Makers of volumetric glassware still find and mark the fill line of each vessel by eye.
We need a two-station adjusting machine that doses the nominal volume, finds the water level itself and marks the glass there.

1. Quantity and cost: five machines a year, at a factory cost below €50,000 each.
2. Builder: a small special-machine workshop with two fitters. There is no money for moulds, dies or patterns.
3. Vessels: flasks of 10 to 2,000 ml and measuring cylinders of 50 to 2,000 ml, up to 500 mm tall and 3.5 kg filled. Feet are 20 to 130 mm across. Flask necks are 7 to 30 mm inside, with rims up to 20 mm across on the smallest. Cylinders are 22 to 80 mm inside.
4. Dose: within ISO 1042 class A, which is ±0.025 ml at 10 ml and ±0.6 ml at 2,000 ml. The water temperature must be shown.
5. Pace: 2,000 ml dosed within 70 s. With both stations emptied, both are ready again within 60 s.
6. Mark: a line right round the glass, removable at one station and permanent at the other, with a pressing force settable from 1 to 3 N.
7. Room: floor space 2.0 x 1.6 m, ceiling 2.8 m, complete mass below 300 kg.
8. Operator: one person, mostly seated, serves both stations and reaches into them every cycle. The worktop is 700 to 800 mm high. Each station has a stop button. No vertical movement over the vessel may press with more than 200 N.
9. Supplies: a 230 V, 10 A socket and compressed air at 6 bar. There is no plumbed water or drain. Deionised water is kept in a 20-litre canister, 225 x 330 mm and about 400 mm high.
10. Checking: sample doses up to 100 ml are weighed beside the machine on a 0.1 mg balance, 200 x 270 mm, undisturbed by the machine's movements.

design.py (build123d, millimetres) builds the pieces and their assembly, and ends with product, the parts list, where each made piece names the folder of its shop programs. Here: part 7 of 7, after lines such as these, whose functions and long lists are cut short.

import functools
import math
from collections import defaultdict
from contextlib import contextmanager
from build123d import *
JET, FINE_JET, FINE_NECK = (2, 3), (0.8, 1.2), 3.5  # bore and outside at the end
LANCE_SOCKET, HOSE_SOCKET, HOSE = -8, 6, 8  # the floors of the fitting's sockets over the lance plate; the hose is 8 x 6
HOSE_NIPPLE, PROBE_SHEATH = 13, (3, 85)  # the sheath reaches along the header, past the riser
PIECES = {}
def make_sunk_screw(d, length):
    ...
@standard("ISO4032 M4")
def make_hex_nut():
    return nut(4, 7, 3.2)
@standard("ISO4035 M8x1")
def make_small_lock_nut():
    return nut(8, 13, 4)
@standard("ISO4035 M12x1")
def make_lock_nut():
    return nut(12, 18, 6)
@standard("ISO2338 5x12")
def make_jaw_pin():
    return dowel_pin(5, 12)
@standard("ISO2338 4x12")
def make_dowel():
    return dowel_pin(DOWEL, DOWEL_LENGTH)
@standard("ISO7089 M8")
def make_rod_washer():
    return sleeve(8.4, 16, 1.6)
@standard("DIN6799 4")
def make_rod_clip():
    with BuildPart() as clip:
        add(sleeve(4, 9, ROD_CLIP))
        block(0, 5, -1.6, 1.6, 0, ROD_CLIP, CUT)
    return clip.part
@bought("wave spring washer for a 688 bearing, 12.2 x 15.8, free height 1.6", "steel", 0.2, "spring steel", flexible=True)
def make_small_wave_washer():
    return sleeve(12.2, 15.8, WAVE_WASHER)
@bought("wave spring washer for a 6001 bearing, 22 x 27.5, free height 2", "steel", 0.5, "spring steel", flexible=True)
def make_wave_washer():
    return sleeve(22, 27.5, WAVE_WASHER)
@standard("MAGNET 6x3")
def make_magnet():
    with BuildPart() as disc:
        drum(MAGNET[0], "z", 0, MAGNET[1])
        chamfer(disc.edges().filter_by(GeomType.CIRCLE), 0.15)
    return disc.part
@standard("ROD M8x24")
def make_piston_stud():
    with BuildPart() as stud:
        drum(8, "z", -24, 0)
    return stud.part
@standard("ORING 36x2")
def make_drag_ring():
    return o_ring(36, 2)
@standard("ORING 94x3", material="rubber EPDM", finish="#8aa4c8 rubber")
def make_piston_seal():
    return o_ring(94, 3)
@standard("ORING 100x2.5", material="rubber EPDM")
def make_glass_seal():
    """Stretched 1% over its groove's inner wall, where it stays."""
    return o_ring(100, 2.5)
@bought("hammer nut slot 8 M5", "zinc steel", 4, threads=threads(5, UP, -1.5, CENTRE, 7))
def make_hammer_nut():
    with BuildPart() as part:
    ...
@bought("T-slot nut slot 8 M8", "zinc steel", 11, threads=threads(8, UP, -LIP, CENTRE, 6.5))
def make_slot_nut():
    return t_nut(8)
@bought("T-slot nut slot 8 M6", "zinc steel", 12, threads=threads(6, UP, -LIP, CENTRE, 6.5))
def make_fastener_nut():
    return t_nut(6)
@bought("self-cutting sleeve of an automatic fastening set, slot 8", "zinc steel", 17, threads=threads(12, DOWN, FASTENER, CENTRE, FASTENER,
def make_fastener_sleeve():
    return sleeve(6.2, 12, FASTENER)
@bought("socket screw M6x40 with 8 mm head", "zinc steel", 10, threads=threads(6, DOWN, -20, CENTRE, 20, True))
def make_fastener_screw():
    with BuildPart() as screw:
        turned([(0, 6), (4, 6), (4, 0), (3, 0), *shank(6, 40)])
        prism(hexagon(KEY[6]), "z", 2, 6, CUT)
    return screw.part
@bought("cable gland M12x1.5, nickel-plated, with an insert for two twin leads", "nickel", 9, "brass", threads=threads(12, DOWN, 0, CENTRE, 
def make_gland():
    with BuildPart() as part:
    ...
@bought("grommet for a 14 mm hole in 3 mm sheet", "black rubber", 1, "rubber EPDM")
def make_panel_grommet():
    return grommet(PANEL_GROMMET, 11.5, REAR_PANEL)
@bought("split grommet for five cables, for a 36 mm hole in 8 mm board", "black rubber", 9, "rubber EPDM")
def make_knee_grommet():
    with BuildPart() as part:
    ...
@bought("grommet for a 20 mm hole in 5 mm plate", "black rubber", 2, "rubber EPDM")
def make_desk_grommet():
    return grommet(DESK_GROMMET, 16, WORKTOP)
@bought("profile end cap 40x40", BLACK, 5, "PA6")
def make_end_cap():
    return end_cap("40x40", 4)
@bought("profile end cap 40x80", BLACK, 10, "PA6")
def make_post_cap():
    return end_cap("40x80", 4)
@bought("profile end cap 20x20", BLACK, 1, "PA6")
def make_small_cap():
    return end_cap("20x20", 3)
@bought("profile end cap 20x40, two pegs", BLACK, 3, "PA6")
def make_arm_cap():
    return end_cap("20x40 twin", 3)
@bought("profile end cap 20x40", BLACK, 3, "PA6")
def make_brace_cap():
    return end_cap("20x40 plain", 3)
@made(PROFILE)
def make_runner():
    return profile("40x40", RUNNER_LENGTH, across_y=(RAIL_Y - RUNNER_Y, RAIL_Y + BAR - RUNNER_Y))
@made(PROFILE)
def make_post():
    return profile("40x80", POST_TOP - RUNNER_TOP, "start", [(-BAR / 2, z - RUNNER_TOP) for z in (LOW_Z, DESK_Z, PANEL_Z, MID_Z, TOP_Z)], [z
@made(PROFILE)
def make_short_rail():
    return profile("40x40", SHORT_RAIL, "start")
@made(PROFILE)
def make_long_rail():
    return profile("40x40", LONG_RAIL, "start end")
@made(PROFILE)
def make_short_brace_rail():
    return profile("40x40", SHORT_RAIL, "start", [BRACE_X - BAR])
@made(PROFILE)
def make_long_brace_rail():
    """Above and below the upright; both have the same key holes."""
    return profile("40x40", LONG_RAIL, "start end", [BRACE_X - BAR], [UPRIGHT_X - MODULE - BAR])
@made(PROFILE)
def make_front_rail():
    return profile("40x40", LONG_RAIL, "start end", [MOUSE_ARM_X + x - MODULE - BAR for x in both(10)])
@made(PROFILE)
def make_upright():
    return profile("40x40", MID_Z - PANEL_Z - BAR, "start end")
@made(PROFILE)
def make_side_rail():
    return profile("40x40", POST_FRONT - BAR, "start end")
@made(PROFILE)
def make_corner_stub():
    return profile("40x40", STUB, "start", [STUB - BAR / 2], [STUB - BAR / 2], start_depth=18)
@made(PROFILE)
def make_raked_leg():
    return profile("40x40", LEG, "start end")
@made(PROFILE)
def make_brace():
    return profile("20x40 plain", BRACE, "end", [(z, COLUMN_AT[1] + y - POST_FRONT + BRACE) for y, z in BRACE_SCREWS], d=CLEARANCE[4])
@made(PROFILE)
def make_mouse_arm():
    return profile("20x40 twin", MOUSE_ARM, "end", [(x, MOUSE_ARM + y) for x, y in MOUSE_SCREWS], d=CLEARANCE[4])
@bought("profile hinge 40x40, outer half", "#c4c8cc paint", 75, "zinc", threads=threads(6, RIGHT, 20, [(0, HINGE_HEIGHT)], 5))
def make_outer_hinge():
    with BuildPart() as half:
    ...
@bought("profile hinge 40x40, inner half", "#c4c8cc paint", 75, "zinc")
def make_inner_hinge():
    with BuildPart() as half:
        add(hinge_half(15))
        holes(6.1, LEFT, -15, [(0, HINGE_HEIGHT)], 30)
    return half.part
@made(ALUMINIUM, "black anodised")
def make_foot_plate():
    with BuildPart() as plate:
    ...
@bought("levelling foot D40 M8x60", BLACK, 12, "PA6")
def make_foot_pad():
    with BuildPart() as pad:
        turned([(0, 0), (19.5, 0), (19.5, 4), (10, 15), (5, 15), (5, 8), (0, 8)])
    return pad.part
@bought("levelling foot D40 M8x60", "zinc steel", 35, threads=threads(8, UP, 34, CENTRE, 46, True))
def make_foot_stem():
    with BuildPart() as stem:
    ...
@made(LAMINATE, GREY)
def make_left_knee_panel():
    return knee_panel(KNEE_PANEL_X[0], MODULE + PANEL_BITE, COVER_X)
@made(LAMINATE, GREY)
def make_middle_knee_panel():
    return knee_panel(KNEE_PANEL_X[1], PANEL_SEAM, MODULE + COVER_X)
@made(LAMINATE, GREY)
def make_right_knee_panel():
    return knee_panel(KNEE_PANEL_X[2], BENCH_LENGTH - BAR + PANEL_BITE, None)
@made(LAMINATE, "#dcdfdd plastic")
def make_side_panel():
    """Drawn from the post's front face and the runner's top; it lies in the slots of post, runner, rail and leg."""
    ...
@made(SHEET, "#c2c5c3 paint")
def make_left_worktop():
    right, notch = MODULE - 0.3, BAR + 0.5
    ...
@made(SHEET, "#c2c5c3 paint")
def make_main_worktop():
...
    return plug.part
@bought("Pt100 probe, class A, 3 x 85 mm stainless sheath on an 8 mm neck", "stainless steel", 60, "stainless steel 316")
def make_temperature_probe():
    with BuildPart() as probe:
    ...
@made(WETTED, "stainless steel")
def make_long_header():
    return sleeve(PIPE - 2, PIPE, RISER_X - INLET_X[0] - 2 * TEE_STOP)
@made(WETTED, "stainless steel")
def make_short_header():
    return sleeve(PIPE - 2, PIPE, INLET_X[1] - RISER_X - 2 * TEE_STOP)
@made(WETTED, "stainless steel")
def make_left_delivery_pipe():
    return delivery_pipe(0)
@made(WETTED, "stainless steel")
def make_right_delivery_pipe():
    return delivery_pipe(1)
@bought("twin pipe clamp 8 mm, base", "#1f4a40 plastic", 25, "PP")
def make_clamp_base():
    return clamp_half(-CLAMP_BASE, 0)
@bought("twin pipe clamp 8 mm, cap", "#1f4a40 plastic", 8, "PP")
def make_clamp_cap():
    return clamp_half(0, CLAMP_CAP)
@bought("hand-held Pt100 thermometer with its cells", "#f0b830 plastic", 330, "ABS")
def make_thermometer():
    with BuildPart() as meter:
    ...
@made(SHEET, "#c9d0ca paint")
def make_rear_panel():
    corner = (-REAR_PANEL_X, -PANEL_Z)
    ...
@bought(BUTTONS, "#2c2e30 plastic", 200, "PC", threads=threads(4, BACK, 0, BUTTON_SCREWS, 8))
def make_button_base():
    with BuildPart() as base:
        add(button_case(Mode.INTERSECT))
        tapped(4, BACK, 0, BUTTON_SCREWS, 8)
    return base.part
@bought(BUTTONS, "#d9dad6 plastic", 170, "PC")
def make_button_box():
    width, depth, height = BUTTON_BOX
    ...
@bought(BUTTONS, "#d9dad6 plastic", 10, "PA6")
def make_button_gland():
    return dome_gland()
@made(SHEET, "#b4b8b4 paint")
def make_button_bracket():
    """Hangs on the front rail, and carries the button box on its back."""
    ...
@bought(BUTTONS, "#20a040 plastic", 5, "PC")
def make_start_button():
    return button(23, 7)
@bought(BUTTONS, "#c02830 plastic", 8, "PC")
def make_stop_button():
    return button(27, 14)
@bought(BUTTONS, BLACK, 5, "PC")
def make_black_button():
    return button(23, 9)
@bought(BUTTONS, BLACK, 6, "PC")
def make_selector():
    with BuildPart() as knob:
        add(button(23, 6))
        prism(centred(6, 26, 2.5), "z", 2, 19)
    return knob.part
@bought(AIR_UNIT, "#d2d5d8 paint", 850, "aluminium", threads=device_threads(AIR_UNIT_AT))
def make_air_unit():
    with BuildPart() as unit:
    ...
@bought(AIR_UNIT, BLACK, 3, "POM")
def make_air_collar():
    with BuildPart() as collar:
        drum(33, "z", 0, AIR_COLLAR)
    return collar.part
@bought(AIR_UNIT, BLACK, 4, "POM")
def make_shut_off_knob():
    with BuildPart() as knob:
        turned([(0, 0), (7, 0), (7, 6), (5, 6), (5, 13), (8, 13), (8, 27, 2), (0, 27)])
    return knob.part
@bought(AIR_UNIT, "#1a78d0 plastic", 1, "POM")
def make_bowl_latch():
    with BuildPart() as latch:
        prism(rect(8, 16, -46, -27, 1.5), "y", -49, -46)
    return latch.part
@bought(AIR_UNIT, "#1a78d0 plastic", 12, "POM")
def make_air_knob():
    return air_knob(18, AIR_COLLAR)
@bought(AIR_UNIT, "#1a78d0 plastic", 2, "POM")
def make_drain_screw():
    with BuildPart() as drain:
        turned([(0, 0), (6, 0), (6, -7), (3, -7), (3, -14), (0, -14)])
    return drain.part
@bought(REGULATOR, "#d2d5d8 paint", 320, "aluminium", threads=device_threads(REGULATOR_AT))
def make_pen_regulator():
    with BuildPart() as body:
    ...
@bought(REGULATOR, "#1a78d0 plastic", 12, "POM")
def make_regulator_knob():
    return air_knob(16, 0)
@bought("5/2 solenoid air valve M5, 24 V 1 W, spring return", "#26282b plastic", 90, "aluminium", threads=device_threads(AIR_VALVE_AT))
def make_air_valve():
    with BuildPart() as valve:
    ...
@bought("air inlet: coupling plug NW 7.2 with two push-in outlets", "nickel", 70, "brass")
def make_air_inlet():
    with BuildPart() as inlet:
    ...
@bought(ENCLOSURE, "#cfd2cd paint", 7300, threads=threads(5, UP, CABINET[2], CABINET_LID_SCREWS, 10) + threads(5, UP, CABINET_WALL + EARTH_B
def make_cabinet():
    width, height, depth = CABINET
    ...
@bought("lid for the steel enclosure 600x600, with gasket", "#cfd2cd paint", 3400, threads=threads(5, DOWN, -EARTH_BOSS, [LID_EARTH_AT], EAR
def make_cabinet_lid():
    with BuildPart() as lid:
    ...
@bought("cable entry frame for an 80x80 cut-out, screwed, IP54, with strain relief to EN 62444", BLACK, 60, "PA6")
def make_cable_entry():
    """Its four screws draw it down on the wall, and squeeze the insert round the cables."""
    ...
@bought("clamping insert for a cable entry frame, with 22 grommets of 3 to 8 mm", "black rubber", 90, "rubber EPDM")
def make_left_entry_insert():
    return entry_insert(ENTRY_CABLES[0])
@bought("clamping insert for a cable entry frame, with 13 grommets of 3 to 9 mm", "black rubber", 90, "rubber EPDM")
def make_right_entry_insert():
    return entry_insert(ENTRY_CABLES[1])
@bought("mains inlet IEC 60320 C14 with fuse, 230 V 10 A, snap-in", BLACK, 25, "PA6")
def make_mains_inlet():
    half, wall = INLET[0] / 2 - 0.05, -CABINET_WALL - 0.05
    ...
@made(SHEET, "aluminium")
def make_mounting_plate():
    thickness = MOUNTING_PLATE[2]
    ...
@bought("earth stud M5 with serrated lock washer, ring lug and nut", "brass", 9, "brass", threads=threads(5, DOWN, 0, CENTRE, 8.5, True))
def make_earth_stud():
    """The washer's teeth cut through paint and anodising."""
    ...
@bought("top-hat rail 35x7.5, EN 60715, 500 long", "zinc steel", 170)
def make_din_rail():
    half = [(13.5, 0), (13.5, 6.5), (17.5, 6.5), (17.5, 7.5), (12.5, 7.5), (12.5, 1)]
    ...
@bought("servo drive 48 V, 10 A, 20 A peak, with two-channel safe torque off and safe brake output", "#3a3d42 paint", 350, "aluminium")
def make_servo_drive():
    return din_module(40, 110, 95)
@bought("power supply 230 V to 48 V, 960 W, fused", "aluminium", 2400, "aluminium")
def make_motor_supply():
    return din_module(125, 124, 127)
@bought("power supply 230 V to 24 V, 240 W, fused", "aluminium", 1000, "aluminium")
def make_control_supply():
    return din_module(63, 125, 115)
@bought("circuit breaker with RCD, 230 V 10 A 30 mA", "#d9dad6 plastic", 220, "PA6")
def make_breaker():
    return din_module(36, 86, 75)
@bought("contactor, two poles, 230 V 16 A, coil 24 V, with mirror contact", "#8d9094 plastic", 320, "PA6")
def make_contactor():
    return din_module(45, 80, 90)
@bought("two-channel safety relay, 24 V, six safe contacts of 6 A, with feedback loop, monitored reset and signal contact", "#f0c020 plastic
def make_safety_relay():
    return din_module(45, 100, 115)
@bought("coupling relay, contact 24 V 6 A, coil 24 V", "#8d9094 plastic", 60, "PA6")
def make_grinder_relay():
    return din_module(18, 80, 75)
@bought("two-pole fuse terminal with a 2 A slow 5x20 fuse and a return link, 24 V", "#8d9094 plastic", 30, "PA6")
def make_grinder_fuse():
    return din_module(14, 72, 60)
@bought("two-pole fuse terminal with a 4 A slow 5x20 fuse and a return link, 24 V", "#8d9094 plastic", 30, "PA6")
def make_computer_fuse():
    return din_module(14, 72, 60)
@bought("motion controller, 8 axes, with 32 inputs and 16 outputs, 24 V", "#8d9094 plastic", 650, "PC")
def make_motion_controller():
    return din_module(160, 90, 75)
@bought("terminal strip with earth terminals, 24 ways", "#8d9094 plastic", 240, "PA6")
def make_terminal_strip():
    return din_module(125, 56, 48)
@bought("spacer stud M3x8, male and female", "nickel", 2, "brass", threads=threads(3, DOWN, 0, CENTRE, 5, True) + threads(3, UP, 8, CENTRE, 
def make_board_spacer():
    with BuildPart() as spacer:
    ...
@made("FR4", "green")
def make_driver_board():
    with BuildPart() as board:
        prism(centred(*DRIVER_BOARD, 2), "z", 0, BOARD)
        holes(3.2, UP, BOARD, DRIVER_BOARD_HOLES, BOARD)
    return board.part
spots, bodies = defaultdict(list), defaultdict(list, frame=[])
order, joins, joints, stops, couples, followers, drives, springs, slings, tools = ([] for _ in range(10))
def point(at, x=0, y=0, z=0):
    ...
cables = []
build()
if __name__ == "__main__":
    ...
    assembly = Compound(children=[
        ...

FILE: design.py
        *[at * make_sunk_screw(4, 12) for at in spots["Sunk screw M4x12"]],  # Sunk screw M4x12
        *[at * make_sunk_screw(4, 16) for at in spots["Sunk screw M4x16"]],  # Sunk screw M4x16
        *[at * make_sunk_screw(4, 30) for at in spots["Sunk screw M4x30"]],  # Sunk screw M4x30
        *[at * make_sunk_screw(5, 14) for at in spots["Sunk screw M5x14"]],  # Sunk screw M5x14
        *[at * make_sunk_screw(5, 16) for at in spots["Sunk screw M5x16"]],  # Sunk screw M5x16
        *[at * make_sunk_screw(5, 20) for at in spots["Sunk screw M5x20"]],  # Sunk screw M5x20
        *[at * make_sunk_screw(5, 30) for at in spots["Sunk screw M5x30"]],  # Sunk screw M5x30
        *[at * make_sunk_screw(6, 40) for at in spots["Sunk screw M6x40"]],  # Sunk screw M6x40
    ])

    product = {
        "name": "Two-station adjusting machine for volumetric glassware",
        "yearly": 5,
        "pieces": PIECES, "bodies": bodies, "joins": joins, "joints": joints, "stops": stops, "couples": couples, "followers": followers,
        "springs": springs, "slings": slings, "drives": drives, "tools": tools, "order": order,

        # 230 V, 10 A: fused inlet, terminal strip, two-pole main switch in its all-insulated box, breaker with RCD, control supply; and on through two
        #   contactors in series to the motor supply. Earth goes from the strip to both supplies, and to a stud each on cabinet, lid, mounting plate and frame.
        # 48 V, 20 A: motor supply, and a pair from drive to drive. Each drive (10 A, 20 A peak) has one hybrid cable to its motor,
        #   brake and encoder: drives 1 to 6 to the slides and chucks (3 A, 9 A peak), 7 and 8 to the dosing motors (6 A, 18 A peak).
        # 24 V, 10 A: control supply to motion controller, safety relay, computer (4 A fuse) and the first drive, whose bus link passes it on. The controller reads limit
        #   switches and gap sensors, triggers the cameras, and commands the drives over the bus, the driver board over ten outputs, and the grinder relay's coil.
        # 24 V, 4 A, through the safety relay: driver board to six water valves (0.33 A), two air valves (0.04 A) and two backlights (0.15 A).
        # 24 V, 1.1 A: control supply, 2 A slow fuse, a 6 A contact of the safety relay, the grinder relay's 6 A contact, and from there the grinder's lead
        #   of 0.5 mm2, its only supply.
        # Both button boxes end on the second terminal strip. Their stop channels, in series, and their resets go on to the safety relay; their starts and
        #   selectors go to the controller, which also reads the safety relay's signal contact.
        # Either stop button drops the safety relay: the yellow two-channel cable takes the torque off all eight drives and closes the brakes, both
        #   contactors open, the grinder loses its supply, valves shut and the markers go back. A reset needs both contactors' mirror contacts closed.
        # USB, 5 V: computer to both cameras, and data to the balance. The thermometer has its own cells.
        # Air, 6 bar: inlet, service unit, and at 4 bar to the 5/2 valve, which pilots itself from it. Its advance line goes through the precision regulator,
        #   which sets the marking force; its return line goes straight to the slide.
        "cables": cables,
        "show": [
            {"move": {"left centring": 350, "right centring": 350, "left camera": 330, "right camera": 300, "left marker": 20, "right marker": 20}, "seconds": 1.5},
            {"move": {"left centring": 0, "right centring": 0, "left camera": 0, "right camera": -60}, "seconds": 1.5},
            {"move": {"left centring": -8, "right centring": -8, "left cone lift": 8, "right cone lift": 8}, "seconds": 0.3},
            {"move": {"left piston": 140, "right piston": 230, "left camera": 20, "right camera": -20}, "light": True, "seconds": 1.2},
            {"move": {"left marker": -8.5, "right marker": -10}, "seconds": 0.5},
            {"move": {"left chuck": 360, "right chuck": 360, "left cone": 360, "right cone": 360, "wheel": 3600}, "seconds": 1.2, "steady": True},
            {"move": {f"{side} {axis}": 0 for side in ("left", "right") for axis in ("marker", "piston", "camera", "centring", "cone lift")}, "seconds": 1},
        ],
        "beside": ["Waste bin-1"],
        "carries": [{"on": ["Tower board-1"], "newtons": 250}, {"on": ["Chuck body-1"], "newtons": 35}, {"on": ["Chuck body-2"], "newtons": 35}],
        "spec": {
            "grams": 237000,
            "volts": 230, "watts": 1200,
            "flows": [{"of": "water", "bar": 1.5, "bore": 3, "in": point(spots["Hose tail"][0], z=40), "out": point(at, z=HOSE_NIPPLE - 3)} for at in spots["Hose nipple"]]
            + [{"of": "water", "bar": 1.5, "bore": JET[0], "in": point(union, z=HOSE_SOCKET - 2), "out": point(tip, z=2)} for union, tip in zip(spots["Lance fitting"], spots["Jet tip"])],
        },
    }
